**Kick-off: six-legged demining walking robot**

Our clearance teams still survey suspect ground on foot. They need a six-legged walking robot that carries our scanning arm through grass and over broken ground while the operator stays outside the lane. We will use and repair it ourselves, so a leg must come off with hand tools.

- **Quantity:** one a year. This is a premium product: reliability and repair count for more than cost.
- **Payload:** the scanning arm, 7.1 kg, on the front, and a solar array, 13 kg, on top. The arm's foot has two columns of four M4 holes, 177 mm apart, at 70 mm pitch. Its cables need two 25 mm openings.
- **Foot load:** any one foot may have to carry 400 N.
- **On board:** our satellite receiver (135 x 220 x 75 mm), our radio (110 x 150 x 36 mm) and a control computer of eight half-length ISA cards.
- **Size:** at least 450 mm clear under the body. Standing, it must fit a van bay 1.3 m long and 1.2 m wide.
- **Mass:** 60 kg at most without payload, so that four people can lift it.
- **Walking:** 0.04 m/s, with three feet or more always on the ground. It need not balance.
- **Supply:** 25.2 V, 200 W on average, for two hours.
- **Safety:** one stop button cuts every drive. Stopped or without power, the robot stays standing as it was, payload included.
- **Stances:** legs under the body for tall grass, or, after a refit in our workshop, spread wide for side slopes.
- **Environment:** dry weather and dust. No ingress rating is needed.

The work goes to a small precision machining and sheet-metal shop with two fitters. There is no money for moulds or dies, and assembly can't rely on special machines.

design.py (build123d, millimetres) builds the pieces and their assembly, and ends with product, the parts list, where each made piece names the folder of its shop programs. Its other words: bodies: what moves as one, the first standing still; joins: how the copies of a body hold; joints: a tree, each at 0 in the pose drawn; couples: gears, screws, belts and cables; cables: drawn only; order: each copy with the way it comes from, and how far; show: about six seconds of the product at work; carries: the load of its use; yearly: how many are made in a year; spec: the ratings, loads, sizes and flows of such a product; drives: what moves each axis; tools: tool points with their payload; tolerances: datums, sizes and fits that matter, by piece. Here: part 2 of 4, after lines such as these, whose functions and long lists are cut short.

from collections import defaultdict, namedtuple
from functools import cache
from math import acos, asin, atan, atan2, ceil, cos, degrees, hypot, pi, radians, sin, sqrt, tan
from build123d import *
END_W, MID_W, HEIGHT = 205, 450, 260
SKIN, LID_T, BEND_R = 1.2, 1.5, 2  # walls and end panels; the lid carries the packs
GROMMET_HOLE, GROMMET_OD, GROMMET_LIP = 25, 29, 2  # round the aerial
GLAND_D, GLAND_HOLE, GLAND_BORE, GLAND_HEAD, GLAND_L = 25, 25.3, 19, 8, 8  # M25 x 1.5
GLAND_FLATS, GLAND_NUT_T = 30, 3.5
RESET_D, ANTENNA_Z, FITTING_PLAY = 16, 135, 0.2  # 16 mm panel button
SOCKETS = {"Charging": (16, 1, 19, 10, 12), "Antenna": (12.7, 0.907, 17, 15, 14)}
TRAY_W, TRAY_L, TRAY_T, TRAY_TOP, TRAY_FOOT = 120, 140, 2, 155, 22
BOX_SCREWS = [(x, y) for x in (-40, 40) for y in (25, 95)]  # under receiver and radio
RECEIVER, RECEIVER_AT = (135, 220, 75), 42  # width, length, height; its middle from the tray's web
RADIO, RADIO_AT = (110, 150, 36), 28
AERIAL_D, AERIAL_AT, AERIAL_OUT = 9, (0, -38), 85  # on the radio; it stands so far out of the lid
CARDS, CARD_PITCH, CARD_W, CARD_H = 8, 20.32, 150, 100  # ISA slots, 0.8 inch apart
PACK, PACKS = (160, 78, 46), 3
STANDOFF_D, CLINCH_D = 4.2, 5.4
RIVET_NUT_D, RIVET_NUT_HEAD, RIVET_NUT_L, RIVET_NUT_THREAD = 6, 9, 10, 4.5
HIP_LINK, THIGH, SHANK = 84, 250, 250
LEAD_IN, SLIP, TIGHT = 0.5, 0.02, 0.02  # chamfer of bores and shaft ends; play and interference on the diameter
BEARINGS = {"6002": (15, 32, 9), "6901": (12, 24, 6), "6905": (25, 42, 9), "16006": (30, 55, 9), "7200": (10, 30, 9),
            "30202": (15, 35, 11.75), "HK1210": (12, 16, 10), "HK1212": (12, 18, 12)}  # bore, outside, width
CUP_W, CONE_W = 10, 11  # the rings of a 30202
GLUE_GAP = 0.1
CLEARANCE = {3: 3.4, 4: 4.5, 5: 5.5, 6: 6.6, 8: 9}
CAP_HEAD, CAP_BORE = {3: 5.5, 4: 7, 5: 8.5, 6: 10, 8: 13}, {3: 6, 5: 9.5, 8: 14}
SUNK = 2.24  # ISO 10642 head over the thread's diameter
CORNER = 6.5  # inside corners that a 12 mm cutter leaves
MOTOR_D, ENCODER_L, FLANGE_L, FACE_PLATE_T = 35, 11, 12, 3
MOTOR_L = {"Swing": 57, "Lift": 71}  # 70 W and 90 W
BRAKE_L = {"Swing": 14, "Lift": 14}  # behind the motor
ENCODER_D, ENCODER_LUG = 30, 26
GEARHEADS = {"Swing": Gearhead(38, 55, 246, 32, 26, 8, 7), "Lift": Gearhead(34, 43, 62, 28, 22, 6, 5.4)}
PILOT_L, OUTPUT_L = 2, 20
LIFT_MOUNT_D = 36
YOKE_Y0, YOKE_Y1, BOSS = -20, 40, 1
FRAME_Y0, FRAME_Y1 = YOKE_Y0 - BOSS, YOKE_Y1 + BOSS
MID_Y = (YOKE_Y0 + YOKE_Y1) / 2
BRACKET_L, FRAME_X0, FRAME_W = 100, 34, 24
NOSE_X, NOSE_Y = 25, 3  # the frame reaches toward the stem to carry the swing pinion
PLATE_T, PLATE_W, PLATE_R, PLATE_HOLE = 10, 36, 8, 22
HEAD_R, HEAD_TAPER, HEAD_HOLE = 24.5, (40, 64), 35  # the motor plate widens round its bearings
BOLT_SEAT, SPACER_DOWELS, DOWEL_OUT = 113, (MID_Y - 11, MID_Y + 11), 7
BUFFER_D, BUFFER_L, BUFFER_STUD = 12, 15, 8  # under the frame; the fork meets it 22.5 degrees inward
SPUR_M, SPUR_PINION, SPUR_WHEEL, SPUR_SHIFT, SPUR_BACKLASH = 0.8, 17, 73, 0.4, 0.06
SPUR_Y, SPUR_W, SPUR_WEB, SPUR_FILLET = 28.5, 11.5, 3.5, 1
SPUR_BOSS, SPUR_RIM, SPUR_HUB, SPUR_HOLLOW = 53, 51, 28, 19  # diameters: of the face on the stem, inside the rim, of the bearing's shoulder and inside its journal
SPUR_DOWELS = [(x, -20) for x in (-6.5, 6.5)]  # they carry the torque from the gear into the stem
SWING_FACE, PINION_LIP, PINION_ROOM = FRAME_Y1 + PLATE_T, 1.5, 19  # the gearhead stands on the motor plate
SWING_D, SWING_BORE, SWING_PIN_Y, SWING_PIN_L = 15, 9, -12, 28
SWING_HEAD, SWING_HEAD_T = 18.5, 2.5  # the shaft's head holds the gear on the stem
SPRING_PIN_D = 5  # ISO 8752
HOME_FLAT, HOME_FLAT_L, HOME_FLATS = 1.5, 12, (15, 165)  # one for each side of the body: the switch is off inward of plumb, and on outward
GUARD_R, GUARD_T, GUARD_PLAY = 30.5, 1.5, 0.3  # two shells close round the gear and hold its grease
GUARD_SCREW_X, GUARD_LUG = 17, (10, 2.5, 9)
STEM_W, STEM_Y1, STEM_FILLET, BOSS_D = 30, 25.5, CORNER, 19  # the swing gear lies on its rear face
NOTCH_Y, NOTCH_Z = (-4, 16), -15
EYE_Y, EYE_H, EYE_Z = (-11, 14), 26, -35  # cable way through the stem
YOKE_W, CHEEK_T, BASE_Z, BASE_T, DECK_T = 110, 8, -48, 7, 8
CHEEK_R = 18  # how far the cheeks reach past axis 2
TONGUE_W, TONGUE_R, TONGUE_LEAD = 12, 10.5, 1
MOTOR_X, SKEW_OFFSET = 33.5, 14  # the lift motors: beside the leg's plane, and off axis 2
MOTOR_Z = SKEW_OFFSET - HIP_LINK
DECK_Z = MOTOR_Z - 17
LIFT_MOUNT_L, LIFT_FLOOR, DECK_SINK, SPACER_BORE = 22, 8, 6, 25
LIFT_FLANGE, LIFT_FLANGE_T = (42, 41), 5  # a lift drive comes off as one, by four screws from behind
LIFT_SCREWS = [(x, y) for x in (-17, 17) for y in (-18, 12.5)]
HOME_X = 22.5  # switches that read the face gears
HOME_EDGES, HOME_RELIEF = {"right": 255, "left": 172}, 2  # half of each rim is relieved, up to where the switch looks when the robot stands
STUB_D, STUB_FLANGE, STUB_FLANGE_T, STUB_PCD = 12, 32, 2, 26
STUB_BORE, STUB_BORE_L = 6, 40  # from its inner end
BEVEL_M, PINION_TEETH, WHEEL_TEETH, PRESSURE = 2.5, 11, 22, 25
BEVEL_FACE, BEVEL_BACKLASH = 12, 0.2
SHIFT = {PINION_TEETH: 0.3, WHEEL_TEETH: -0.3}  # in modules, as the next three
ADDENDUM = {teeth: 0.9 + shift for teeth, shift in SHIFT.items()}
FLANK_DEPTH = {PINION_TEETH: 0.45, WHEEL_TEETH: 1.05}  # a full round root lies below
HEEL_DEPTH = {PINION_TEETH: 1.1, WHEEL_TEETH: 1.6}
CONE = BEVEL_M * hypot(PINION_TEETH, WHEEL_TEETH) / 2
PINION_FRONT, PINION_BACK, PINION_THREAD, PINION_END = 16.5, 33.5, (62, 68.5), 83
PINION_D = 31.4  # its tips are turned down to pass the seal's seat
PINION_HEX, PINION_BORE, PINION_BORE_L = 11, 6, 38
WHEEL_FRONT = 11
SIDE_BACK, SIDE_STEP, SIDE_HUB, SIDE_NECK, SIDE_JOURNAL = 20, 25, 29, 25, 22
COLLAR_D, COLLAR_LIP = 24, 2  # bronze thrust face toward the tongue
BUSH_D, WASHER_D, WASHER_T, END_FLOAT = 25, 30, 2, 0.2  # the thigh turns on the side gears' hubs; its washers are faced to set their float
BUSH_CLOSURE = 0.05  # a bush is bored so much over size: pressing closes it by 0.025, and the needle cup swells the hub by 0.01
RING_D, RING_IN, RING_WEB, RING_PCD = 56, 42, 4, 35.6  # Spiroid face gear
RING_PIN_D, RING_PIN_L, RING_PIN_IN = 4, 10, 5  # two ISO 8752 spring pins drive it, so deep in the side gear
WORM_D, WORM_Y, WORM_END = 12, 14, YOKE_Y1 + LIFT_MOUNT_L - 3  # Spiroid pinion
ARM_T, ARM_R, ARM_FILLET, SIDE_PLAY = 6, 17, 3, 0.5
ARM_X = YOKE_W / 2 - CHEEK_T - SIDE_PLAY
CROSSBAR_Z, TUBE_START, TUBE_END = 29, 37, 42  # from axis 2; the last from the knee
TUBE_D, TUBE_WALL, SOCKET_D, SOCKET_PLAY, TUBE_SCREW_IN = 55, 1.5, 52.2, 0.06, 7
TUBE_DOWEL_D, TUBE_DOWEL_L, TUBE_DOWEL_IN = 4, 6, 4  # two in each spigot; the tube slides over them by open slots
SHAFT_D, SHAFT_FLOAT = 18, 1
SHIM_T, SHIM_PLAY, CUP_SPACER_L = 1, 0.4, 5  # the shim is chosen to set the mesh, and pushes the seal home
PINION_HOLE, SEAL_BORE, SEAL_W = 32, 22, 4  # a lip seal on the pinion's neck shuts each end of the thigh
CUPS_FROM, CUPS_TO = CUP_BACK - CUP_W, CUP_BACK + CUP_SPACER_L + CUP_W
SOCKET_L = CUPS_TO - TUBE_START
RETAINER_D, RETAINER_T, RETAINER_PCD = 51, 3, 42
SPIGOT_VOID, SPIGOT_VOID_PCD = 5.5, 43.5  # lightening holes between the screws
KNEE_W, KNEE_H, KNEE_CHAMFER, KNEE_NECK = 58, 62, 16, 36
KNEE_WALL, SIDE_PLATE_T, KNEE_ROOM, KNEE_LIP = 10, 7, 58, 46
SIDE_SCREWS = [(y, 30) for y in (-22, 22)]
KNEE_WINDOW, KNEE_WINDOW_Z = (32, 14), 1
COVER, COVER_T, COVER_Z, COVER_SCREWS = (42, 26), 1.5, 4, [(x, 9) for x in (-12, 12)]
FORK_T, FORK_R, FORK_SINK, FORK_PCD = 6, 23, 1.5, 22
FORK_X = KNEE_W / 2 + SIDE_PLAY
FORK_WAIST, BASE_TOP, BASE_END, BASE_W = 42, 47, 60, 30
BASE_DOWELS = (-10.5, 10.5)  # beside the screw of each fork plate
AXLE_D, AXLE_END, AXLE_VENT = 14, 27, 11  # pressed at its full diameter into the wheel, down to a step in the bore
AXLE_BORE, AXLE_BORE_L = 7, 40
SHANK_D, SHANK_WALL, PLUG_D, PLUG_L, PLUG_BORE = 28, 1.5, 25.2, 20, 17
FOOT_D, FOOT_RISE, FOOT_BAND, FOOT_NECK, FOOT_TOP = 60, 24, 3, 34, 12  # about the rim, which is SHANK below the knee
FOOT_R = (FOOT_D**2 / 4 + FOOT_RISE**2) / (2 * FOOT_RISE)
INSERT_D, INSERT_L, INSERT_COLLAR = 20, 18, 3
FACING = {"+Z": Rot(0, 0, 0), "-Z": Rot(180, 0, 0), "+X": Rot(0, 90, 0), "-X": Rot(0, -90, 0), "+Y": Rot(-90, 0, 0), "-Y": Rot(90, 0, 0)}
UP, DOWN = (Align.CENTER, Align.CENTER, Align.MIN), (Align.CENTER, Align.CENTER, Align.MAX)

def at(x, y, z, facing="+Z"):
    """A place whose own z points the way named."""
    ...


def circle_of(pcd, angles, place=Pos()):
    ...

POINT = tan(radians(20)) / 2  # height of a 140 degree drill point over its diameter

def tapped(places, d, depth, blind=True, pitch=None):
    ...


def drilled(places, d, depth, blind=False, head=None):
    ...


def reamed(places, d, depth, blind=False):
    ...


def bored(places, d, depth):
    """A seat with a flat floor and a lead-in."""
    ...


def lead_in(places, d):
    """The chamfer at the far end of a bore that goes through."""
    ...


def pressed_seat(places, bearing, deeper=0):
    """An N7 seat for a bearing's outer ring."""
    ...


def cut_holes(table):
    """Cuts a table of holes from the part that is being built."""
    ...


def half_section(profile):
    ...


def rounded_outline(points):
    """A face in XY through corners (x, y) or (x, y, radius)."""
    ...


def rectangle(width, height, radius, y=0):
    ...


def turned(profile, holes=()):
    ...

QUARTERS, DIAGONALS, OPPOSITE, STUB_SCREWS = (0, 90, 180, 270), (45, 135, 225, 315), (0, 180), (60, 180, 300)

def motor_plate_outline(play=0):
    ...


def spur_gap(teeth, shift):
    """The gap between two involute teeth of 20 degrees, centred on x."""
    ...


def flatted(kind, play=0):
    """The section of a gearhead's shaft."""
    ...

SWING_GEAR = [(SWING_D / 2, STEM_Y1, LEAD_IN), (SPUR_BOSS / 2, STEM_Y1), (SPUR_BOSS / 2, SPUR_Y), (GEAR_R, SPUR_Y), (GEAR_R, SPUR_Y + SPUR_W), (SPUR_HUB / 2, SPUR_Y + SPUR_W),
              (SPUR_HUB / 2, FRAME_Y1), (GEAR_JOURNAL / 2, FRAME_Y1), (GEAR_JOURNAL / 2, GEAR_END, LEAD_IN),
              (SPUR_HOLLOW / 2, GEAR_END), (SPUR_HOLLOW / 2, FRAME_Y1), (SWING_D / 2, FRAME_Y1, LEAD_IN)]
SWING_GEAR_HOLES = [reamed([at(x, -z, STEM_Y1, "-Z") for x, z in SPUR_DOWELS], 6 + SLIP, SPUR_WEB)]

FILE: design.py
def make_swing_gear():
    with BuildPart() as gear:
        revolve(half_section(SWING_GEAR), Axis.Z)
        with BuildSketch(Plane.XY.offset(SPUR_Y)):
            with PolarLocations(0, SPUR_WHEEL):
                add(spur_gap(SPUR_WHEEL, -SPUR_SHIFT))
        extrude(amount=SPUR_W, mode=Mode.SUBTRACT)
        with BuildSketch(Plane.XZ):  # recess between hub and rim
            with Locations((SPUR_HUB / 2, STEM_Y1 + SPUR_WEB)):
                RectangleRounded((SPUR_RIM - SPUR_HUB) / 2, 2 * SPUR_W, SPUR_FILLET, align=Align.MIN)
        revolve(axis=Axis.Z, mode=Mode.SUBTRACT)
        cut_holes(SWING_GEAR_HOLES)
    return gear.part


SHAFT_Y0 = FRAME_Y0 - PLATE_T
SHAFT_Y1 = FRAME_Y1 + SWING_HEAD_T
SWING_SHAFT = [(SWING_BORE / 2, SHAFT_Y0), ((SWING_D - SLIP) / 2, SHAFT_Y0, 1), ((SWING_D - SLIP) / 2, FRAME_Y1), (SWING_HEAD / 2, FRAME_Y1),
               (SWING_HEAD / 2, SHAFT_Y1, LEAD_IN), (SWING_BORE / 2, SHAFT_Y1)]
SWING_SHAFT_HOLES = [drilled([at(SWING_D / 2, 0, SWING_PIN_Y, "+X")], SPRING_PIN_D, SWING_D)]


def make_swing_shaft():
    with BuildPart() as shaft:
        revolve(half_section(SWING_SHAFT), Axis.Z)
        with Locations(*[Rot(0, 0, turn) * Pos(SWING_D / 2, 0, MID_Y) for turn in HOME_FLATS]):
            Box(2 * HOME_FLAT, SWING_D, HOME_FLAT_L, mode=Mode.SUBTRACT)  # the home switch reads one of these flats
        cut_holes(SWING_SHAFT_HOLES)
    return shaft.part


GUARD_Y0, GUARD_LIP = STEM_Y1 + 0.5, SPUR_BOSS / 2 + 0.5
GUARD = [(GUARD_LIP, GUARD_Y0), (GUARD_R + GUARD_T, GUARD_Y0, 0.8), (GUARD_R + GUARD_T, FRAME_Y1 + GUARD_T, 0.8), (HEAD_R, FRAME_Y1 + GUARD_T),
         (HEAD_R, FRAME_Y1), (GUARD_R, FRAME_Y1), (GUARD_R, GUARD_Y0 + GUARD_T), (GUARD_LIP, GUARD_Y0 + GUARD_T)]
GUARD_HOLES = [drilled([at(GUARD_SCREW_X, HEAD_R + GUARD_LUG[1], FRAME_Y1 + PLATE_T / 2, "+Y")], CLEARANCE[3], GUARD_LUG[1])]


def make_gear_guard(hand):
    with BuildPart() as guard:
        revolve(half_section(GUARD), Axis.Z, 180)
        Box(4 * GUARD_R, GUARD_PLAY, 2 * SWING_FACE, mode=Mode.SUBTRACT)  # seam
        extrude(Pos(0, 0, FRAME_Y1 - GUARD_PLAY) * motor_plate_outline(GUARD_PLAY), amount=PLATE_T, mode=Mode.SUBTRACT)
        with Locations((NOSE_X, 0, 0)):  # the frame closes round the pinion
            Box(BRACKET_L, FRAME_W + 2 * GUARD_PLAY, 2 * SWING_FACE, align=(Align.MIN, Align.CENTER, Align.CENTER), mode=Mode.SUBTRACT)
        with Locations((GUARD_SCREW_X, HEAD_R, FRAME_Y1)):
            Box(*GUARD_LUG, align=(Align.CENTER, Align.MIN, Align.MIN))
        cut_holes(GUARD_HOLES)
        if hand == "left":
            mirror(about=Plane.XZ, mode=Mode.REPLACE)
    return guard.part


# ---------------------------------------------------------------- hip
DECK_PLACES = [at(s * MOTOR_X, YOKE_Y1, MOTOR_Z, "+Y") for s in (1, -1)]
CHEEK_PLACES = [Pos(0, 0, -HIP_LINK) * Rot(0, 0, turn) * at(YOKE_W / 2, 0, 0, "+X") for turn in (0, 180)]
YOKE_HOLES = [reamed([at(0, STEM_Y1, 0, "+Y")], SWING_D, STEM_Y1 - FRAME_Y0),
              reamed([at(x, STEM_Y1, z, "+Y") for x, z in SPUR_DOWELS], 6 - TIGHT, 16 - DOWEL_OUT, blind=True),
              bored(DECK_PLACES, BEARINGS["7200"][1], DECK_SINK),
              drilled(DECK_PLACES, SPACER_BORE, DECK_T),
              tapped([deck * Pos(*xy) for deck in DECK_PLACES for xy in LIFT_SCREWS], 3, 6),
              bored(CHEEK_PLACES, STUB_FLANGE + 0.5, STUB_FLANGE_T),
              tapped([p for cheek in CHEEK_PLACES for p in circle_of(STUB_PCD, STUB_SCREWS, cheek * Pos(0, 0, -STUB_FLANGE_T))], 3, CHEEK_T - STUB_FLANGE_T, blind=False),
              reamed([CHEEK_PLACES[0] * Pos(0, 0, -STUB_FLANGE_T)], STUB_D, YOKE_W - 2 * STUB_FLANGE_T),  # both cheeks and the tongue, in one pass
              lead_in([CHEEK_PLACES[1] * Pos(0, 0, -STUB_FLANGE_T)], STUB_D),
              drilled([at(STEM_W / 2, SWING_PIN_Y, 0, "+X")], SPRING_PIN_D, STEM_W),
              tapped([at(s * HOME_X, 0, BASE_Z - BASE_T, "-Z") for s in (1, -1)], 5, BASE_T, blind=False, pitch=0.5)]  # home switches


def make_hip_yoke():
    stem, outer, inner, tongue = STEM_W / 2, YOKE_W / 2, YOKE_W / 2 - CHEEK_T, TONGUE_W / 2
    tip, root = -HIP_LINK - CHEEK_R, BASE_Z - BASE_T
    half = [(stem, 0), (stem, BASE_Z, STEM_FILLET), (outer, BASE_Z, 2), (outer, tip), (0, tip)]
    side = [(YOKE_Y0, STEM_W), (YOKE_Y0, tip + 6), (YOKE_Y0 + 6, tip), (9, tip), (9 + DECK_Z - tip, DECK_Z, CORNER), (YOKE_Y1, DECK_Z), (YOKE_Y1, STEM_W)]
    end = -HIP_LINK - TONGUE_R
    pocket = [(inner, tip - 1), (inner, root, CORNER), (tongue, root, CORNER), (tongue, end + TONGUE_LEAD), (tongue - TONGUE_LEAD, end), (0, end)]
    mirrored = lambda points: points[:-1] + [(-x, *rest) for x, *rest in points[-2::-1]]
    with BuildPart() as yoke:
        with BuildSketch(Plane.XZ.offset(-YOKE_Y0)):  # stem and fork, seen along axis 1
            add(rounded_outline(mirrored(half)))
            Circle(stem)
        extrude(amount=YOKE_Y0 - YOKE_Y1)
        with BuildSketch(Plane.YZ):  # the cheeks' outline
            add(rounded_outline(side))
        extrude(amount=outer, both=True, mode=Mode.INTERSECT)
        with BuildSketch(Plane.XZ.offset(-YOKE_Y0)):  # room for the gears, on both sides of the tongue
            add(rounded_outline(mirrored(pocket)))
        extrude(amount=YOKE_Y0 - YOKE_Y1 + DECK_T, mode=Mode.SUBTRACT)
        with BuildSketch(Plane.XZ.offset(-YOKE_Y0)):  # the tongue stands back from the pinion's path
            add(rounded_outline(mirrored(pocket[:2] + pocket[-1:])))
        extrude(amount=YOKE_Y0 + TONGUE_R, mode=Mode.SUBTRACT)
        with Locations((0, TONGUE_R, DECK_Z)):
            Box(2 * TONGUE_W, YOKE_Y1, CHEEK_R, align=(Align.CENTER, Align.MIN, Align.MAX), mode=Mode.SUBTRACT)
        with Locations((0, STEM_Y1, BASE_Z)):  # the swing gear's place
            Box(YOKE_W, YOKE_Y1, YOKE_W, align=(Align.CENTER, Align.MIN, Align.MIN), mode=Mode.SUBTRACT)
        with Locations(at(0, YOKE_Y0, 0, "-Y")):  # boss that bears on the inner ring
            Cylinder(BOSS_D / 2, BOSS, align=UP)
        with BuildSketch(Plane.YZ):
            with Locations((NOTCH_Y[0], NOTCH_Z)):
                RectangleRounded(NOTCH_Y[1] - NOTCH_Y[0], 2 * STEM_W, CORNER, align=Align.MIN)
            with Locations((sum(EYE_Y) / 2, EYE_Z)):
                RectangleRounded(EYE_Y[1] - EYE_Y[0], EYE_H, CORNER)
        extrude(amount=stem + STEM_FILLET, both=True, mode=Mode.SUBTRACT)
        cut_holes(YOKE_HOLES)
    return yoke.part


# The lift mount stands on the deck, at z = 0. Two angular-contact bearings, back to back, take the Spiroid pinion's thrust both ways.
# One spacer parts their outer rings; a second, chosen to suit, lets the mount's floor clamp them against the deck.
PAIR_D, PAIR_W = BEARINGS["7200"][1:]
PAIR_ROOM, FACE_GRIP = LIFT_MOUNT_L - LIFT_FLOOR, 4.8
SPACER_L = (DECK_SINK + PAIR_ROOM) / 2 - PAIR_W
PAIR_Z = (-DECK_SINK, PAIR_W + SPACER_L - DECK_SINK)
PAIR_END = PAIR_Z[1] + PAIR_W
LIFT_FLANGE_Y = LIFT_MOUNT_D / 2 + 1 - LIFT_FLANGE[1] / 2
LIFT_MOUNT_HOLES = [drilled(circle_of(GEARHEADS["Lift"].pcd, DIAGONALS, FACING["-Z"]), CLEARANCE[3], LIFT_MOUNT_L, head=(CAP_BORE[3], LIFT_MOUNT_L - FACE_GRIP)),
                    drilled([at(x, y, 0, "-Z") for x, y in LIFT_SCREWS], CLEARANCE[3], LIFT_FLANGE_T),
                    bored([at(0, 0, 0, "-Z")], PAIR_D, PAIR_ROOM),
                    bored([at(0, 0, PAIR_ROOM, "-Z")], SPACER_BORE, LIFT_FLOOR - FACE_GRIP)._replace(head="plain"),
                    bored([at(0, 0, LIFT_MOUNT_L - FACE_GRIP, "-Z")], GEARHEADS["Lift"].pilot, FACE_GRIP + 0.5)._replace(head="plain"),
                    lead_in([at(0, 0, LIFT_MOUNT_L)], GEARHEADS["Lift"].pilot)]
SPACER_D, SPACER_RING = PAIR_D - 0.3, [(0, 0, SPACER_BORE)]


def make_lift_mount():
    with BuildPart() as mount:
        extrude(rounded_outline(rectangle(*LIFT_FLANGE, 3, LIFT_FLANGE_Y)), amount=LIFT_FLANGE_T)
        Cylinder(LIFT_MOUNT_D / 2, LIFT_MOUNT_L, align=UP)
        cut_holes(LIFT_MOUNT_HOLES)
    return mount.part


def make_bearing_spacer():
    return round_sheet(SPACER_D, SPACER_RING, SPACER_L)


# Pieces on axis 2 lie along z, counted from the middle of the hip.
FLANGE_X, RACE_D = YOKE_W / 2 - STUB_FLANGE_T, STUB_D - SLIP / 2  # the needles run on it
STUB_AXLE = [(0, 0.5), (RACE_D / 2, 0.5, 1), (RACE_D / 2, FLANGE_X), (STUB_FLANGE / 2, FLANGE_X), (STUB_FLANGE / 2, YOKE_W / 2, 0.3), (0, YOKE_W / 2)]
STUB_HOLES = [drilled(circle_of(STUB_PCD, STUB_SCREWS, at(0, 0, YOKE_W / 2)), CLEARANCE[3], STUB_FLANGE_T),
              tapped([at(0, 0, YOKE_W / 2)], 5, 6),  # to draw it out
              drilled([at(0, 0, 0.5, "-Z")], STUB_BORE, STUB_BORE_L, blind=True)]
SEAT_R = (BEARINGS["HK1212"][1] - TIGHT) / 2  # a side gear's bore, ground to N6
COLLAR_BORE, COLLAR_L = STUB_D / 2 + 0.1, WHEEL_FRONT - TONGUE_W / 2  # it bears on z = 0, and its lip is pressed into that bore
THRUST_COLLAR = [(COLLAR_BORE, -COLLAR_LIP), (SEAT_R + TIGHT, -COLLAR_LIP, 0.3), (SEAT_R + TIGHT, 0), (COLLAR_D / 2, 0), (COLLAR_D / 2, COLLAR_L, LEAD_IN), (COLLAR_BORE, COLLAR_L, 0.3)]
ARM_IN = ARM_X - ARM_T
WASHER_X = ARM_IN - WASHER_T  # it is the flange of a bush, which is pressed into the thigh's arm
BUSH_BORE = SIDE_JOURNAL + BUSH_CLOSURE
THRUST_WASHER = [(BUSH_BORE / 2, WASHER_X, 0.3), (WASHER_D / 2, WASHER_X), (WASHER_D / 2, ARM_IN), (BUSH_D / 2 + TIGHT, ARM_IN),
                 (BUSH_D / 2 + TIGHT, ARM_X, LEAD_IN), (BUSH_BORE / 2, ARM_X)]


def make_stub_axle():
    return turned(STUB_AXLE, STUB_HOLES)


def make_thrust_collar():
    return turned(THRUST_COLLAR)


def make_thrust_washer():
    return turned(THRUST_WASHER)


def pitch_angle(teeth):
    return asin(BEVEL_M * teeth / 2 / CONE)


def on_cone(teeth, along, height):
    """(r, z) at a distance along the pitch cone, and a height over it in modules."""
    angle, rise = pitch_angle(teeth), height * BEVEL_M * along / CONE
    return along * sin(angle) + rise * cos(angle), along * cos(angle) - rise * sin(angle)


def bevel_gap(teeth, z):
    """A tooth gap's section at height z, centred on x: flank, root and flank. The flanks are spherical involutes."""
    pitch = pitch_angle(teeth)
    base = asin(sin(pitch) * cos(radians(PRESSURE)))
    involute = lambda a: acos(cos(a) / cos(base)) / sin(base) - acos(tan(base) / tan(a)) if a > base else 0
    width = BEVEL_M * (pi / 2 - 2 * SHIFT[teeth] * tan(radians(PRESSURE))) + BEVEL_BACKLASH / 2
    half = lambda a: width / (BEVEL_M * teeth) + involute(a) - involute(pitch)
    low, high = (pitch + atan(h * BEVEL_M / CONE) for h in (-FLANK_DEPTH[teeth], ADDENDUM[teeth] + 0.05))
    points = [(z * tan(a) * cos(half(a)), z * tan(a) * sin(half(a))) for a in (low + (high - low) * i / 5 for i in range(6))]
    flank, other = (Edge.make_spline([Vector(x, s * y, z) for x, y in points]) for s in (1, -1))
    return flank, Edge.make_tangent_arc(flank @ 0, -(flank % 0), other @ 0), other


def cut_bevel_teeth(teeth):
    """Cuts the gaps, whose flanks all run toward the apex, from the part that is being built."""
    ends = []
    for z in (on_cone(teeth, CONE - BEVEL_FACE, ADDENDUM[teeth])[1] - 0.5, on_cone(teeth, CONE, -HEEL_DEPTH[teeth])[1] + 0.5):
        flank, root, other = bevel_gap(teeth, z)
        peak = Vector((flank @ 1).X * 1.05, 0, z)
        ends.append(Wire([flank, root, other, Edge.make_line(other @ 1, peak), Edge.make_line(peak, flank @ 1)]))
    with PolarLocations(0, teeth):
        add(Solid.make_loft(ends, ruled=True), mode=Mode.SUBTRACT)


def wheel_crown(back):
    """A bevel wheel's blank from its front face over the teeth to its back."""
    toe, tip = (on_cone(WHEEL_TEETH, along, ADDENDUM[WHEEL_TEETH]) for along in (CONE - BEVEL_FACE, CONE))
    heel = on_cone(WHEEL_TEETH, CONE, -HEEL_DEPTH[WHEEL_TEETH])
    return [(toe[0] - (WHEEL_FRONT - toe[1]) / tan(pitch_angle(WHEEL_TEETH)), WHEEL_FRONT), toe, tip, heel, (heel[0], back)]


SIDE_END, SIDE_TIP, SIDE_R = WASHER_X - END_FLOAT, ARM_X - END_FLOAT, SIDE_JOURNAL / 2 - SLIP
NEEDLES_Z = (WHEEL_FRONT + COLLAR_LIP + 0.2, SIDE_TIP - 0.6 - BEARINGS["HK1212"][2])
SIDE_GEAR = [(SEAT_R, WHEEL_FRONT, LEAD_IN), *wheel_crown(SIDE_BACK), ((SIDE_HUB - SLIP) / 2, SIDE_BACK), ((SIDE_HUB - SLIP) / 2, SIDE_STEP, LEAD_IN),
             (SIDE_NECK / 2, SIDE_STEP), (SIDE_NECK / 2, SIDE_END), (SIDE_R, SIDE_END), (SIDE_R, SIDE_TIP, LEAD_IN), (SEAT_R, SIDE_TIP, LEAD_IN)]
# The hub centres the face gear. The spring pins give to the scatter between its holes and these, and leave no play;
# each takes 2.8 kN at the motor's limit, if the screws' grip is not counted, and shears at 5.6.
SIDE_GEAR_HOLES = [tapped(circle_of(RING_PCD, DIAGONALS, at(0, 0, SIDE_BACK)), 3, 4.8),
                   drilled(circle_of(RING_PCD, OPPOSITE, at(0, 0, SIDE_BACK)), RING_PIN_D, RING_PIN_IN + 0.3, blind=True)]
KNEE_BACK, HUB_END = KNEE_W / 2 - KNEE_WALL, FORK_X + FORK_SINK
HUB_D = BEARINGS["16006"][0]
KNEE_WHEEL = [(AXLE_D / 2, WHEEL_FRONT, LEAD_IN), *wheel_crown(KNEE_BACK - 0.5), (HUB_D / 2 + 2.5, KNEE_BACK - 0.5), (HUB_D / 2 + 2.5, KNEE_BACK),
              (HUB_D / 2, KNEE_BACK), (HUB_D / 2, HUB_END, LEAD_IN), (AXLE_VENT / 2, HUB_END), (AXLE_VENT / 2, AXLE_END), (AXLE_D / 2, AXLE_END)]
KNEE_WHEEL_HOLES = [tapped(circle_of(FORK_PCD, DIAGONALS, at(0, 0, HUB_END)), 4, 9),
                    reamed(circle_of(FORK_PCD, OPPOSITE, at(0, 0, HUB_END)), 4 + SLIP, 6, blind=True)]  # a slip fit on the fork's dowels
PINION_TIP = on_cone(PINION_TEETH, CONE, ADDENDUM[PINION_TEETH])
JOURNAL_D, CUP_D = BEARINGS["30202"][:2]
HEX_R = PINION_HEX / sqrt(3)
BACK_CONE = [(d / 2, PINION_TIP[1] + (PINION_TIP[0] - d / 2) * tan(pitch_angle(PINION_TEETH))) for d in (PINION_D, SEAL_BORE)]  # from the turned tips to the seal's land
PINION_LAND, PINION_NECK = PINION_D / 2 * PINION_TIP[1] / PINION_TIP[0], BACK_CONE[1][1]
BEVEL_PINION = [(0, PINION_FRONT), (PINION_TIP[0] * PINION_FRONT / PINION_TIP[1], PINION_FRONT), (PINION_D / 2, PINION_LAND), *BACK_CONE,
                (SEAL_BORE / 2, PINION_BACK, LEAD_IN), (JOURNAL_D / 2, PINION_BACK),
                (JOURNAL_D / 2, PINION_THREAD[1], LEAD_IN), (HEX_R, PINION_THREAD[1]), (HEX_R, PINION_END, 1), (0, PINION_END)]  # M15 x 1
BEVEL_PINION_HOLES = [drilled([at(0, 0, PINION_END)], PINION_BORE, PINION_BORE_L, blind=True)]
SHIM_D, SHIM_HOLES = PINION_HOLE - SHIM_PLAY, [(0, 0, JOURNAL_D + 0.1)]
RETAINER_HOLES = [(0, 0, PINION_HOLE), *[(p.position.X, p.position.Y, CLEARANCE[3]) for p in circle_of(RETAINER_PCD, QUARTERS)]]
CUP_SPACER = [(PINION_HOLE / 2 - 0.5, 0), (CUP_D / 2 - 0.05, 0, 0.3), (CUP_D / 2 - 0.05, CUP_SPACER_L, 0.3), (PINION_HOLE / 2 - 0.5, CUP_SPACER_L)]


def bevel_gear(profile, teeth, holes):
    with BuildPart() as gear:
        revolve(half_section(profile), Axis.Z)
        cut_holes(holes)
        cut_bevel_teeth(teeth)
    return gear.part


def make_side_gear():
    return bevel_gear(SIDE_GEAR, WHEEL_TEETH, SIDE_GEAR_HOLES)


def make_knee_wheel():
    return bevel_gear(KNEE_WHEEL, WHEEL_TEETH, KNEE_WHEEL_HOLES)


def make_bevel_pinion():
    with BuildPart() as pinion:
        add(bevel_gear(BEVEL_PINION, PINION_TEETH, BEVEL_PINION_HOLES))
        with BuildSketch(Plane.XY.offset(PINION_THREAD[1])):  # hexagon that drives the knee shaft
            Circle(JOURNAL_D)
            RegularPolygon(PINION_HEX / 2 - SLIP, 6, major_radius=False, mode=Mode.SUBTRACT)
        extrude(amount=PINION_END, mode=Mode.SUBTRACT)
    return pinion.part


def round_sheet(diameter, holes, thickness):
    with BuildPart() as sheet:
        with BuildSketch():
            Circle(diameter / 2)
            for x, y, d in holes:
                with Locations((x, y)):
                    Circle(d / 2, mode=Mode.SUBTRACT)
        extrude(amount=thickness)
    return sheet.part


def make_pinion_shim():
    return round_sheet(SHIM_D, SHIM_HOLES, SHIM_T)


def make_bearing_retainer():
    return round_sheet(RETAINER_D, RETAINER_HOLES, RETAINER_T)


def make_cup_spacer():
    return turned(CUP_SPACER)


# ---------------------------------------------------------------- thigh
def round_the_tube(diameter, z, angles=DIAGONALS):
    return [Rot(0, 0, a) * at(diameter / 2, 0, z, "+X") for a in angles]


# The tube is a slip fit on both spigots and is held by its screws, so that the thigh comes apart. The dowels carry its twist and keep axes 2 and 3 parallel.
SOCKET_R = (SOCKET_D - SOCKET_PLAY) / 2


def spigot(start):
    """The stub that a thigh tube is screwed on, toward +z."""
    return Solid.revolve(half_section([(0, start), (SOCKET_R, start), (SOCKET_R, start + SOCKET_L, LEAD_IN), (0, start + SOCKET_L)]), 360, Axis.Z)


def spigot_holes(place, start, passage_to):
    """The seats of a bevel pinion's bearings and seal, the retainer's screws, and the tube's screws and dowels."""
    end, z = start + SOCKET_L, start + TUBE_SCREW_IN
    return [bored([place * Pos(0, 0, end)], CUP_D, end - CUPS_FROM),
            bored([place * Pos(0, 0, CUPS_FROM)], PINION_HOLE, CUPS_FROM - passage_to),
            tapped(circle_of(RETAINER_PCD, QUARTERS, place * Pos(0, 0, end)), 3, 8),
            drilled(circle_of(SPIGOT_VOID_PCD, [45 * (i + 0.5) for i in range(8)], place * Pos(0, 0, end)), SPIGOT_VOID, SOCKET_L - 1, blind=True),
            tapped([place * p for p in round_the_tube(SOCKET_D, z)], 4, 5.7),
            reamed([place * p for p in round_the_tube(SOCKET_D, start + TUBE_DOWEL_IN, OPPOSITE)], TUBE_DOWEL_D - TIGHT, TUBE_DOWEL_L - (TUBE_D - SOCKET_D) / 2, blind=True)._replace(head="plain")]


ROOT_HOLES = [*spigot_holes(FACING["-Z"], TUBE_START, CROSSBAR_Z),
              reamed([at(ARM_X, 0, 0, "+X")], BUSH_D, 2 * ARM_X)._replace(head="plain")]  # both arms, in one pass


def make_thigh_root():
    with BuildPart() as root:
        with BuildSketch(Plane.YZ):  # both arms
            Circle(ARM_R)
            Rectangle(2 * ARM_R, CROSSBAR_Z, align=(Align.CENTER, Align.MAX))
        extrude(amount=ARM_X, both=True)
        with BuildSketch(Plane.XZ):
            add(rounded_outline([(-ARM_IN, ARM_R + 1), (-ARM_IN, -CROSSBAR_Z, ARM_FILLET), (ARM_IN, -CROSSBAR_Z, ARM_FILLET), (ARM_IN, ARM_R + 1)]))
        extrude(amount=ARM_R, both=True, mode=Mode.SUBTRACT)
        with BuildSketch(Plane.XY.offset(-TUBE_START)) as crossbar:
            Rectangle(2 * ARM_X, 2 * ARM_R)
            Circle(TUBE_D / 2)
            fillet(crossbar.vertices().filter_by(lambda v: abs(v.X) < TUBE_D / 2 - 1), CORNER)
        extrude(amount=TUBE_START - CROSSBAR_Z)
        with Locations(FACING["-Z"]):
            add(spigot(TUBE_START))
        cut_holes(ROOT_HOLES)
    return root.part

TUBE_Z0, TUBE_Z1, TUBE_BORE = TUBE_END - THIGH, -TUBE_START, TUBE_D / 2 - TUBE_WALL
THIGH_TUBE = [(SOCKET_D / 2, TUBE_Z0, 0.3), (TUBE_D / 2, TUBE_Z0), (TUBE_D / 2, TUBE_Z1), (SOCKET_D / 2, TUBE_Z1, 0.3), (SOCKET_D / 2, TUBE_Z1 - SOCKET_L - 1),
              (TUBE_BORE, TUBE_Z1 - SOCKET_L - 1), (TUBE_BORE, TUBE_Z0 + SOCKET_L + 1), (SOCKET_D / 2, TUBE_Z0 + SOCKET_L + 1)]
TUBE_ROWS = (TUBE_Z1 - TUBE_SCREW_IN, TUBE_Z0 + TUBE_SCREW_IN)
TUBE_HOLES = [drilled([p for z in TUBE_ROWS for p in round_the_tube(TUBE_D, z)], CLEARANCE[4], TUBE_WALL)]
TUBE_SLOT_W, TUBE_SLOT_L = TUBE_DOWEL_D + SLIP, TUBE_DOWEL_IN + TUBE_DOWEL_D / 2 + 0.5
# The shaft slides on the hexagons of both pinions, so that the thigh's length loads no bearing and either end draws off.
SHAFT_Z0, SHAFT_Z1, HEX_DEEP = PINION_THREAD[1] - THIGH, -PINION_THREAD[1] - SHAFT_FLOAT, PINION_END - PINION_THREAD[1] + 1
KNEE_SHAFT = [(PINION_HEX / 2, SHAFT_Z0, 1), (SHAFT_D / 2, SHAFT_Z0), (SHAFT_D / 2, SHAFT_Z1), (PINION_HEX / 2, SHAFT_Z1, 1)]
HEX_SOCKETS, HEX_FLATS = (SHAFT_Z0, SHAFT_Z1 - HEX_DEEP), PINION_HEX + SLIP


def make_thigh_tube():
    with BuildPart() as tube:
        add(turned(THIGH_TUBE, TUBE_HOLES))
        with BuildSketch(Plane.YZ):
            with Locations((0, TUBE_Z0), (0, TUBE_Z1)):
                SlotOverall(2 * TUBE_SLOT_L, TUBE_SLOT_W, rotation=90)
        extrude(amount=TUBE_D / 2, both=True, mode=Mode.SUBTRACT)
    return tube.part


def make_knee_shaft():
    with BuildPart() as shaft:
        revolve(half_section(KNEE_SHAFT), Axis.Z)
        with BuildSketch(*[Plane.XY.offset(z) for z in HEX_SOCKETS]):
            RegularPolygon(HEX_FLATS / 2, 6, major_radius=False)
        extrude(amount=HEX_DEEP, mode=Mode.SUBTRACT)
    return shaft.part


# ---------------------------------------------------------------- knee
KNEE_OPEN = SIDE_PLATE_T - KNEE_W / 2  # the face that the side plate closes
SIDE_PILOT, SIDE_RECESS, SIDE_RECESS_D = 2, 6, (29, 53)  # the side plate is recessed between its hub and its pilot
KNEE_OUTLINE = [(KNEE_H / 2, KNEE_NECK), (-KNEE_H / 2, KNEE_NECK), (-KNEE_H / 2, KNEE_CHAMFER - KNEE_H / 2), (KNEE_CHAMFER - KNEE_H / 2, -KNEE_H / 2),
                (KNEE_H / 2 - KNEE_CHAMFER, -KNEE_H / 2), (KNEE_H / 2, KNEE_CHAMFER - KNEE_H / 2)]
COVER_PLACES = [Rot(0, 0, turn) * at(0, -KNEE_H / 2, COVER_Z, "-Y") for turn in (0, 180)]
WINDOW_FLOOR = 15
HOUSING_HOLES = [bored([at(KNEE_OPEN, 0, 0, "-X")], KNEE_ROOM, KNEE_BACK - KNEE_OPEN),
                 pressed_seat([at(KNEE_BACK, 0, 0, "-X")], "16006"),
                 bored([at(KNEE_W / 2 - 1, 0, 0, "-X")], KNEE_LIP, 1)._replace(head="plain"),
                 tapped([at(KNEE_OPEN, y, z, "-X") for y, z in SIDE_SCREWS], 4, 10.5),
                 tapped([cover * Pos(x, y) for cover in COVER_PLACES for x, y in COVER_SCREWS], 3, 8, blind=False),
                 *spigot_holes(Pos(), TUBE_END, 20)]


def make_knee_housing():
    with BuildPart() as housing:
        with BuildSketch(Plane.YZ.offset(KNEE_OPEN)):
            add(rounded_outline(KNEE_OUTLINE))
        extrude(amount=KNEE_W - SIDE_PLATE_T)
        with BuildSketch(Plane.XY.offset(KNEE_NECK)):  # collar that the tube butts against
            Circle(TUBE_D / 2)
        extrude(amount=TUBE_END - KNEE_NECK)
        add(spigot(TUBE_END))
        with BuildSketch(*[Plane(cover) for cover in COVER_PLACES]):  # windows for inspecting and greasing the mesh
            with Locations((0, KNEE_WINDOW_Z - COVER_Z)):
                RectangleRounded(*KNEE_WINDOW, 3.5)
        extrude(amount=WINDOW_FLOOR - KNEE_H / 2, mode=Mode.SUBTRACT)
        cut_holes(HOUSING_HOLES)
    return housing.part


SIDE_PLATE_HOLES = [pressed_seat([at(KNEE_OPEN + SIDE_PILOT, 0, 0, "+X")], "6901", SIDE_PILOT),
                    drilled([at(KNEE_OPEN + SIDE_PILOT, 0, 0, "+X")], 19, SIDE_PLATE_T + SIDE_PILOT),
                    drilled([at(-KNEE_W / 2, y, z, "-X") for y, z in SIDE_SCREWS], CLEARANCE[4], SIDE_PLATE_T, head="sunk")]


def make_knee_side_plate():
    r = KNEE_ROOM / 2 - SLIP
    with BuildPart() as plate:
        with BuildSketch(Plane.YZ.offset(KNEE_OPEN)):
            add(rounded_outline([(y, min(z, KNEE_NECK - 0.2)) for y, z in KNEE_OUTLINE]))
        extrude(amount=-SIDE_PLATE_T)
        with Locations(at(KNEE_OPEN, 0, 0, "+X")):
            add(Solid.revolve(half_section([(0, 0), (r, 0), (r, SIDE_PILOT, LEAD_IN), (0, SIDE_PILOT)]), 360, Axis.Z))
        with BuildSketch(Plane.YZ.offset(KNEE_OPEN + SIDE_PILOT)):
            Circle(SIDE_RECESS_D[1] / 2)
            Circle(SIDE_RECESS_D[0] / 2, mode=Mode.SUBTRACT)
        extrude(amount=-SIDE_RECESS, mode=Mode.SUBTRACT)
        cut_holes(SIDE_PLATE_HOLES)
    return plate.part


AXLE_JOURNAL = BEARINGS["6901"][0] - SLIP
KNEE_AXLE = [(0, -HUB_END), (AXLE_JOURNAL / 2, -HUB_END, LEAD_IN), (AXLE_JOURNAL / 2, KNEE_OPEN), ((AXLE_D + TIGHT) / 2, KNEE_OPEN),
             ((AXLE_D + TIGHT) / 2, AXLE_END, LEAD_IN), (0, AXLE_END)]
KNEE_AXLE_HOLES = [tapped([at(0, 0, -HUB_END, "-Z")], 5, 10), drilled([at(0, 0, AXLE_END)], AXLE_BORE, AXLE_BORE_L, blind=True)]


def make_knee_axle():
    return turned(KNEE_AXLE, KNEE_AXLE_HOLES)


# ---------------------------------------------------------------- shank
# A fork plate lies with its inner face on z = 0 and the shank toward +x.
# Both plates are screwed to the base on a mandrel through their pivot seats. The dowel holes are then drilled on from the plates' pilot holes
# and reamed through plate and base together; the plates' are opened to a slip fit, and the three are kept as a set.
BASE_SCREW_AT = (BASE_TOP + BASE_END) / 2
FORK_HOLES = [drilled([at(BASE_SCREW_AT, 0, FORK_T)], CLEARANCE[5], FORK_T, head="sunk"), reamed([at(BASE_SCREW_AT, y, 0, "-Z") for y in BASE_DOWELS], 4, FORK_T)]
DRIVE_PLATE_HOLES = FORK_HOLES + [bored([at(0, 0, 0, "-Z")], HUB_D + 0.05, FORK_SINK), drilled([at(0, 0, FORK_T)], 6, FORK_T),
                                  reamed(circle_of(FORK_PCD, OPPOSITE, at(0, 0, FORK_SINK, "-Z")), 4 - TIGHT, FORK_T - FORK_SINK),
                                  drilled(circle_of(FORK_PCD, DIAGONALS, at(0, 0, FORK_T)), CLEARANCE[4], FORK_T, head="sunk")]
IDLE_PLATE_HOLES = FORK_HOLES + [bored([at(0, 0, 0, "-Z")], BEARINGS["6901"][0], FORK_SINK), drilled([at(0, 0, FORK_T)], CLEARANCE[5], FORK_T, head="sunk")]


def fork_plate(holes):
    half = [(-FORK_R, FORK_R * tan(pi / 8), 8), (-FORK_R * tan(pi / 8), FORK_R, 8), (FORK_WAIST, FORK_R, 8), (BASE_END, BASE_W / 2 + 1)]
    with BuildPart() as plate:
        extrude(rounded_outline(half + [(x, -y, *r) for x, y, *r in half[::-1]]), amount=FORK_T)
        cut_holes(holes)
    return plate.part


def make_drive_fork_plate():
    return fork_plate(DRIVE_PLATE_HOLES)


def make_idle_fork_plate():
    return fork_plate(IDLE_PLATE_HOLES)


PLUG_R = (PLUG_D - GLUE_GAP) / 2
BASE_HOLES = [drilled([at(0, 0, -BASE_END - PLUG_L, "-Z")], PLUG_BORE, PLUG_L + 6, blind=True),
              tapped([at(s * FORK_X, 0, -BASE_SCREW_AT, facing) for s, facing in ((1, "+X"), (-1, "-X"))], 5, 11),
              reamed([at(s * FORK_X, y, -BASE_SCREW_AT, facing) for y in BASE_DOWELS for s, facing in ((1, "+X"), (-1, "-X"))], 4 - TIGHT, 5, blind=True)]


def make_fork_base():
    with BuildPart() as base:
        with Locations((0, 0, -BASE_TOP)):
            Box(2 * FORK_X, BASE_W, BASE_END - BASE_TOP, align=DOWN)
        revolve(half_section([(0, -BASE_END), (PLUG_R, -BASE_END), (PLUG_R, -BASE_END - PLUG_L, LEAD_IN), (0, -BASE_END - PLUG_L)]), Axis.Z)
        cut_holes(BASE_HOLES)
    return base.part


FOOT_Z = FOOT_TOP - SHANK
SHANK_Z0, SHANK_BORE = FOOT_Z + INSERT_COLLAR, SHANK_D / 2 - SHANK_WALL
SHANK_TUBE = [(PLUG_D / 2, SHANK_Z0, 0.3), (SHANK_D / 2, SHANK_Z0), (SHANK_D / 2, -BASE_END), (PLUG_D / 2, -BASE_END, 0.3), (PLUG_D / 2, -BASE_END - PLUG_L - 1),
              (SHANK_BORE, -BASE_END - PLUG_L - 1), (SHANK_BORE, SHANK_Z0 + PLUG_L + 1), (PLUG_D / 2, SHANK_Z0 + PLUG_L + 1)]
FOOT_INSERT = [(0, FOOT_Z - INSERT_L), ((INSERT_D - GLUE_GAP) / 2, FOOT_Z - INSERT_L, 1), ((INSERT_D - GLUE_GAP) / 2, FOOT_Z), (SHANK_D / 2, FOOT_Z), (SHANK_D / 2, SHANK_Z0),
               (PLUG_R, SHANK_Z0), (PLUG_R, SHANK_Z0 + PLUG_L, LEAD_IN), (PLUG_BORE / 2, SHANK_Z0 + PLUG_L), (PLUG_BORE / 2, SHANK_Z0 + 3), (0, SHANK_Z0 + 3 - POINT * PLUG_BORE)]
FOOT_UPPER = [(FOOT_D / 2, -SHANK), (FOOT_D / 2, FOOT_BAND - SHANK), (FOOT_NECK / 2, FOOT_Z), (INSERT_D / 2, FOOT_Z), (INSERT_D / 2, FOOT_Z - INSERT_L), (0, FOOT_Z - INSERT_L)]


def make_shank_tube():
    return turned(SHANK_TUBE)


def make_foot_insert():
    return turned(FOOT_INSERT)


def make_foot():
    with BuildPart() as foot:
        with BuildSketch(Plane.XZ):
            with BuildLine():
                Polyline(*FOOT_UPPER, (0, -SHANK - FOOT_RISE))
                RadiusArc((0, -SHANK - FOOT_RISE), FOOT_UPPER[0], -FOOT_R)
            make_face()
        revolve(axis=Axis.Z)
    return foot.part


# ---------------------------------------------------------------- bought parts
@cache
def screw(name):
    """ISO 4762 cap, ISO 7380 button or ISO 10642 countersunk screw."""
    standard, size = name.split(" M")
    d, length = map(int, size.split("x"))
    r = d / 2
    head, key = {"ISO4762": ([(r, 0), (CAP_HEAD[d] / 2, 0), (CAP_HEAD[d] / 2, d, 0.1 * d), (0, d)], 0.8 * d),
                 "ISO7380": ([(r, 0), (0.95 * d, 0), (0.95 * d, 0.08 * d), (0.75 * d, 0.36 * d), (0.4 * d, 0.55 * d), (0, 0.55 * d)], 0.62 * d),
                 "ISO10642": ([(r, r - SUNK * r), (SUNK * r, 0), (0, 0)], 0.62 * d)}[standard]
    with BuildPart() as bolt:
        revolve(half_section([(0, -length), (r, -length, 0.12 * d), *head]), Axis.Z)
        with BuildSketch(Plane.XY.offset(head[-1][1])):
            RegularPolygon(key / 2, 6, major_radius=False)
        extrude(amount=-0.4 * d, mode=Mode.SUBTRACT)
    return bolt.part


def ring(bore, outside, z0, z1):
    return turned([(bore / 2, z0), (outside / 2, z0), (outside / 2, z1), (bore / 2, z1)])


def pin(d, length):
    return turned([(0, 0), (d / 2, 0, 0.1 * d), (d / 2, length, 0.1 * d), (0, length)])


def spring_pin(d, length):
    """Drawn as fitted, down -z. Its slot faces -y, which is turned into the line of the load."""
    r, wall = d / 2, d / 5
    with BuildPart() as tube:
        revolve(half_section([(r - wall, 0), (r - wall / 2, 0), (r, -wall), (r, wall - length), (r - wall / 2, -length), (r - wall, -length)]), Axis.Z)
        Box(0.6, r, length, align=(Align.CENTER, Align.MAX, Align.MAX), mode=Mode.SUBTRACT)
    return tube.part


NEEDLES = {"HK1210": (1.5, 22), "HK1212": (2, 17)}  # diameter and number


def make_needle_bearing_cup(size):
    (bore, outside, length), needle = BEARINGS[size], NEEDLES[size][0]
    wall = (outside - bore) / 2 - needle
    with BuildPart() as cup:
        Cylinder(outside / 2, length)
        fillet(cup.edges().filter_by(GeomType.CIRCLE), 0.8 * wall)  # drawn and rolled over
        Cylinder(outside / 2 - wall, length - 2 * wall, mode=Mode.SUBTRACT)
        Cylinder(bore / 2 + 0.2 * needle, length, mode=Mode.SUBTRACT)  # the lips keep the cage in
    return Pos(0, 0, length / 2) * cup.part


def make_needle_bearing_needles(size):
    (bore, outside, length), (needle, count) = BEARINGS[size], NEEDLES[size]
    middle, room = (bore + needle) / 2, length - (outside - bore - 2 * needle)
    with BuildPart() as needles:
        Cylinder(middle + 0.25 * needle, room - 0.2)  # the cage
        Cylinder(middle - 0.2 * needle, room, mode=Mode.SUBTRACT)
        with PolarLocations(middle, count):
            Cylinder(needle / 2 - 0.01, room - 0.4 * needle - 0.6)
    return Pos(0, 0, length / 2) * needles.part


def make_pinion_seal():
    """Its lip leans toward the teeth, and its back lies on z = SEAL_W."""
    r, lip = PINION_HOLE / 2 + TIGHT, SEAL_BORE / 2
    return turned([(r - 1.2, 0), (r, 0, LEAD_IN), (r, SEAL_W, 0.3), (lip + 1, SEAL_W), (lip, 1.5), (lip, 1), (lip + 0.8, 0.7), (lip + 1.8, SEAL_W - 1.2), (r - 1.2, SEAL_W - 1.2)])


def bearing_ring(size, which):
    bore, outside, width = BEARINGS[size]
    between = bore + (0.53 if size == "7200" else 0.32) * (outside - bore)
    seat, race = (bore / 2, between / 2) if which == "inner" else (outside / 2, between / 2 + 0.3)
    return turned([(seat, 0, 0.3), (race, 0), (race, width), (seat, width, 0.3)])


def cup_race(z):
    """Radius of a 30202's outer raceway, so far from the cup's back."""
    return 13.6 + z * tan(radians(13))


def make_bearing_cup():
    return turned([(cup_race(0), 0), (CUP_D / 2, 0, LEAD_IN), (CUP_D / 2, CUP_W, 0.3), (cup_race(CUP_W), CUP_W)])


def make_bearing_cone():
    """With its rollers and cage, drawn as one ring"""
    back = BEARINGS["30202"][2]
    rollers = [(cup_race(z) - SLIP, z) for z in (1.2, 9)]
    return turned([(JOURNAL_D / 2, back - CONE_W, 0.3), (10, back - CONE_W), *rollers, (14.4, back - 1.2), (11.8, back - 1.2), (11.8, back), (JOURNAL_D / 2, back, LEAD_IN)])


def make_buffer():
    return turned([(0, -BUFFER_STUD), (2, -BUFFER_STUD, LEAD_IN), (2, 0), (BUFFER_D / 2, 0), (BUFFER_D / 2, BUFFER_L, LEAD_IN), (0, BUFFER_L)])


SLOTTED_NUTS = {"Shaft nut": (10, 0.75, 16, 4), "Pinion nut": (JOURNAL_D, 1, 25, 5)}  # thread, pitch, diameter and thickness


def make_slotted_nut(name):
    d, _, outside, thickness = SLOTTED_NUTS[name]
    with BuildPart() as nut:
        revolve(half_section([(d / 2, 0), (outside / 2, 0, 1), (outside / 2, thickness, 0.3), (d / 2, thickness)]), Axis.Z)
        with PolarLocations(outside / 2, 4):
            Box(thickness - 1, thickness - 1, thickness, align=UP, mode=Mode.SUBTRACT)
    return nut.part


def make_rivet_nut():
    """Its head lies flush; the collar that folds up behind the wall is not drawn"""
    r, neck = RIVET_NUT_D / 2, RIVET_NUT_THREAD - RIVET_NUT_L
    return turned([(2.35, 0), (RIVET_NUT_HEAD / 2, 0), (r, r - RIVET_NUT_HEAD / 2), (r, -RIVET_NUT_L, 0.4), (2, -RIVET_NUT_L), (2, neck), (2.35, neck)])


FACE_THREAD = 9
FACE_PLACES = {kind: circle_of(head.pcd, DIAGONALS, FACING["-Z"]) for kind, head in GEARHEADS.items()}
MOTOR_END = {kind: head.length + MOTOR_L[kind] + BRAKE_L[kind] for kind, head in GEARHEADS.items()}


def make_gearhead(kind):
    head = GEARHEADS[kind]
    r, pilot, shaft, top = head.d / 2, head.pilot / 2 - SLIP, head.shaft / 2 + 0.03, head.length - FLANGE_L
    seam = [(r, FACE_PLATE_T - LEAD_IN), (r - LEAD_IN, FACE_PLATE_T), (r, FACE_PLATE_T + LEAD_IN)]  # between face plate and ring gear
    return turned([(shaft, -PILOT_L), (pilot, -PILOT_L, 0.3), (pilot, 0), (r, 0, 0.3), *seam, (r, top), (0, top), (0, 16.1), (6.1, 16.1), (6.1, 11.9), (shaft, 11.9)],
                  [tapped(FACE_PLACES[kind], 3, FACE_THREAD)])


def make_gearhead_flange(kind):
    r, end = max(MOTOR_D, GEARHEADS[kind].d) / 2, GEARHEADS[kind].length
    return turned([(0, end - FLANGE_L), (r, end - FLANGE_L, LEAD_IN), (r, end), (0, end)])


def make_output(kind):
    """The gearhead's shaft on its planet carrier."""
    d, flat = GEARHEADS[kind].shaft, GEARHEADS[kind].flat
    with BuildPart() as output:
        revolve(half_section([(0, -OUTPUT_L), (d / 2, -OUTPUT_L, LEAD_IN), (d / 2, 12), (6, 12), (6, 16), (0, 16)]), Axis.Z)
        with Locations((flat - d / 2, 0, -PILOT_L - LEAD_IN)):
            Box(d, d, OUTPUT_L, align=(Align.MIN, Align.CENTER, Align.MAX), mode=Mode.SUBTRACT)
    return output.part


SOCKET_X, MOTOR_SOCKET = 22, 12  # the motor's keyed socket: from its axis, and before its rear face


def motor_can(z0, z1, socket, brush_cap=True):
    r, cap = MOTOR_D / 2, z1 - MOTOR_SOCKET
    seam = [(r, cap - LEAD_IN), (r - LEAD_IN, cap), (r, cap + LEAD_IN)] if brush_cap else []
    with BuildPart() as can:
        revolve(half_section([(0, z0), (r, z0, LEAD_IN), *seam, (r, z1, LEAD_IN), (0, z1)]), Axis.Z)
        if socket:
            with Locations((-SOCKET_X + 1, 0, z1 - MOTOR_SOCKET / 2)):
                Box(10, 12, MOTOR_SOCKET - 3)
    return can.part


def make_motor(kind):
    return motor_can(GEARHEADS[kind].length, MOTOR_END[kind] - BRAKE_L[kind], not BRAKE_L[kind])


def make_brake(kind):
    """Springs apply it and its coil frees it. Its four-way socket serves the motor too."""
    return motor_can(MOTOR_END[kind] - BRAKE_L[kind], MOTOR_END[kind], True, brush_cap=False)


ENCODER_PLUG, ENCODER_PLUG_X = (7, 15, 5), 28.5


def make_encoder(kind):
    z0 = MOTOR_END[kind]
    with BuildPart() as encoder:
        with BuildSketch(Plane.XY.offset(z0)):
            Circle(ENCODER_D / 2)
            with Locations((-ENCODER_LUG / 2, 0)):
                RectangleRounded(ENCODER_LUG, ENCODER_D - 4, 2)
        extrude(amount=ENCODER_L)
        chamfer(encoder.faces().sort_by(Axis.Z)[-1].edges(), 1)
        with Locations((-ENCODER_PLUG_X, 0, z0 + ENCODER_L / 2)):
            Box(*ENCODER_PLUG)  # five-way plug
    return encoder.part


RING_FACE = MOTOR_X - WORM_D / 2 - 0.1


def make_spiroid_gear(hand):
    """The toothed band is drawn plain"""
    r = RING_D / 2
    relief = half_section([(r - HOME_RELIEF, SIDE_BACK), (r + 1, SIDE_BACK), (r + 1, SIDE_STEP), (r - HOME_RELIEF, SIDE_STEP)])
    with BuildPart() as gear:
        revolve(half_section([(SIDE_HUB / 2, SIDE_BACK, LEAD_IN), (RING_D / 2, SIDE_BACK, LEAD_IN), (RING_D / 2, RING_FACE - 1), (RING_D / 2 - 1, RING_FACE), (RING_IN / 2, RING_FACE),
                              (RING_IN / 2, SIDE_BACK + RING_WEB), (SIDE_HUB / 2, SIDE_BACK + RING_WEB)]), Axis.Z)
        revolve(relief.rotate(Axis.Z, HOME_EDGES[hand]), Axis.Z, 180, mode=Mode.SUBTRACT)  # the home switch reads this half of the rim
        cut_holes([drilled(circle_of(RING_PCD, DIAGONALS, at(0, 0, SIDE_BACK + RING_WEB)), CLEARANCE[3], RING_WEB),
                   drilled(circle_of(RING_PCD, OPPOSITE, at(0, 0, SIDE_BACK + RING_WEB)), RING_PIN_D, RING_WEB)])
    return gear.part


def make_spiroid_pinion():
    """It stands on the deck's z = 0; the thread is drawn plain"""
    tip, end, seat = WORM_Y - YOKE_Y1, WORM_END - YOKE_Y1, -DECK_SINK
    with BuildPart() as pinion:
        revolve(half_section([(0, tip), (WORM_D / 2 - 1, tip, 1), (WORM_D / 2, seat - 6), (WORM_D / 2, seat - 3), (8, seat - 3), (8, seat), (5, seat),
                              (5, end, LEAD_IN), (0, end)]), Axis.Z)
        with BuildSketch(Plane.XY.offset(end)):
            add(flatted("Lift", SLIP))
        extrude(amount=LIFT_MOUNT_L - OUTPUT_L - 1 - end, mode=Mode.SUBTRACT)
    return pinion.part


SWITCH_SIZES = {"Swing": (8, 1, 45), "Gear": (5, 0.5, 20)}  # thread, pitch and length of the inductive home switches


def make_home_switch(kind):
    d, _, length = SWITCH_SIZES[kind]
    return pin(d, length)


# Thread, pitch, width across flats and thickness
THIN_NUTS = {"Swing switch nut": (*SWITCH_SIZES["Swing"][:2], 13, 4), "Gear switch nut": (*SWITCH_SIZES["Gear"][:2], 7, 2.5), "Reset button nut": (RESET_D, 1, 18, 3),
             "Charging socket nut": (*SOCKETS["Charging"][:2], 18, 2), "Antenna socket nut": (*SOCKETS["Antenna"][:2], 16, 2)}


def make_thin_nut(name):
    d, _, flats, thickness = THIN_NUTS[name]
    with BuildPart() as nut:
        with BuildSketch():
            RegularPolygon(flats / 2, 6, major_radius=False, rotation=30)
            Circle(d / 2, mode=Mode.SUBTRACT)
        extrude(amount=thickness)
    return nut.part


def make_gland():
    """Its split insert, which grips each of the nine cables, is drawn as one bore"""
    with BuildPart() as gland:
        with BuildSketch():
            RegularPolygon(GLAND_FLATS / 2, 6, major_radius=False)
        extrude(amount=GLAND_HEAD / 2)
        revolve(half_section([(0, -GLAND_L), (GLAND_D / 2, -GLAND_L, 1), (GLAND_D / 2, 0), (13.5, 0), (13.5, GLAND_HEAD, 2), (0, GLAND_HEAD)]), Axis.Z)
        Hole(GLAND_BORE / 2)
    return gland.part


def make_gland_nut():
    with BuildPart() as nut:
        with BuildSketch():
            RegularPolygon(GLAND_FLATS / 2, 6, major_radius=False)
            Circle(GLAND_D / 2, mode=Mode.SUBTRACT)
        extrude(amount=GLAND_NUT_T)
    return nut.part


TIE_W, TIE_T, TIE_HEAD = 3.6, 1.2, (4.6, 6.4, 6.2)
LEAD_R = 2.3  # room for each of the two leads that a tie holds on its motor


def make_cable_tie():
    """Round a motor and, toward -x, its two leads."""
    with BuildPart() as tie:
        with BuildSketch() as loop:
            Circle(MOTOR_D / 2)
            with Locations(*[(-MOTOR_D / 2 - LEAD_R, s * LEAD_R) for s in (-1, 1)]):
                Circle(LEAD_R)
            make_hull()
            inside = loop.sketch
            offset(amount=TIE_T)
            add(inside, mode=Mode.SUBTRACT)
        extrude(amount=TIE_W / 2, both=True)
        with Locations((0, MOTOR_D / 2 + TIE_T / 2, 0)):
            Box(TIE_HEAD[1], TIE_HEAD[0], TIE_HEAD[2], align=(Align.CENTER, Align.MIN, Align.CENTER))
    return tie.part


def make_aerial_grommet():
    r, hole, out = AERIAL_D / 2 + 0.5, GROMMET_HOLE / 2, GROMMET_OD / 2
    return turned([(r, GROMMET_LIP, 0.5), (out, GROMMET_LIP, 1), (out, 0), (hole, 0), (hole, -LID_T), (out, -LID_T), (out, -LID_T - GROMMET_LIP, 1), (r, -LID_T - GROMMET_LIP, 0.5)])


def make_clinch_nut():
    return turned([(2, -0.9), (CLINCH_D / 2, -0.9), (CLINCH_D / 2, 0), (3.95, 0), (3.95, 2), (2, 2)])


def make_battery_pack():
    with BuildPart() as pack:
        Box(*PACK, align=DOWN)
        fillet(pack.edges(), 4)
    return pack.part


BOX_THREAD, ANTENNA_PLUG_Z = 8, 45


def box_screws(middle):
    return [at(x, y - middle, 0, "-Z") for x, y in BOX_SCREWS]


def make_receiver():
    width, length, height = RECEIVER
    with BuildPart() as box:
        with BuildSketch():
            RectangleRounded(width, length, 22)
        extrude(amount=height)
        fillet(box.faces().sort_by(Axis.Z)[-1].edges(), 14)
        with Locations((0, length / 2 - 45, height)):
            Cylinder(22, 4, mode=Mode.SUBTRACT)  # key pad
        with Locations(*[at(x, length / 2, 25, "+Y") for x in (-25, 25)]):
            Cylinder(7, 8, align=UP)  # supply and data plugs
        with Locations(at(0, length / 2, ANTENNA_PLUG_Z, "+Y")):
            Cylinder(5.5, 8, align=UP)
        cut_holes([tapped(box_screws(RECEIVER_AT), 4, BOX_THREAD)])
    return box.part


def make_radio():
    width, length, height = RADIO
    with BuildPart() as box:
        with BuildSketch():
            RectangleRounded(width, length, 10)
        extrude(amount=height)
        fillet(box.faces().sort_by(Axis.Z)[-1].edges(), 5)
        with Locations((AERIAL_AT[0], AERIAL_AT[1] - RADIO_AT, 0)):
            Cylinder(AERIAL_D / 2, HEIGHT + AERIAL_OUT - TRAY_TOP, align=UP)  # rod aerial
        with Locations(*[at(x, length / 2, 16, "+Y") for x in (-25, 25)]):
            Cylinder(7, 8, align=UP)  # supply and network plugs
        cut_holes([tapped(box_screws(RADIO_AT), 4, BOX_THREAD)])
    return box.part


SLOTS = [CARD_PITCH * (i - (CARDS - 1) / 2) for i in range(CARDS)]
FINGERS = 130
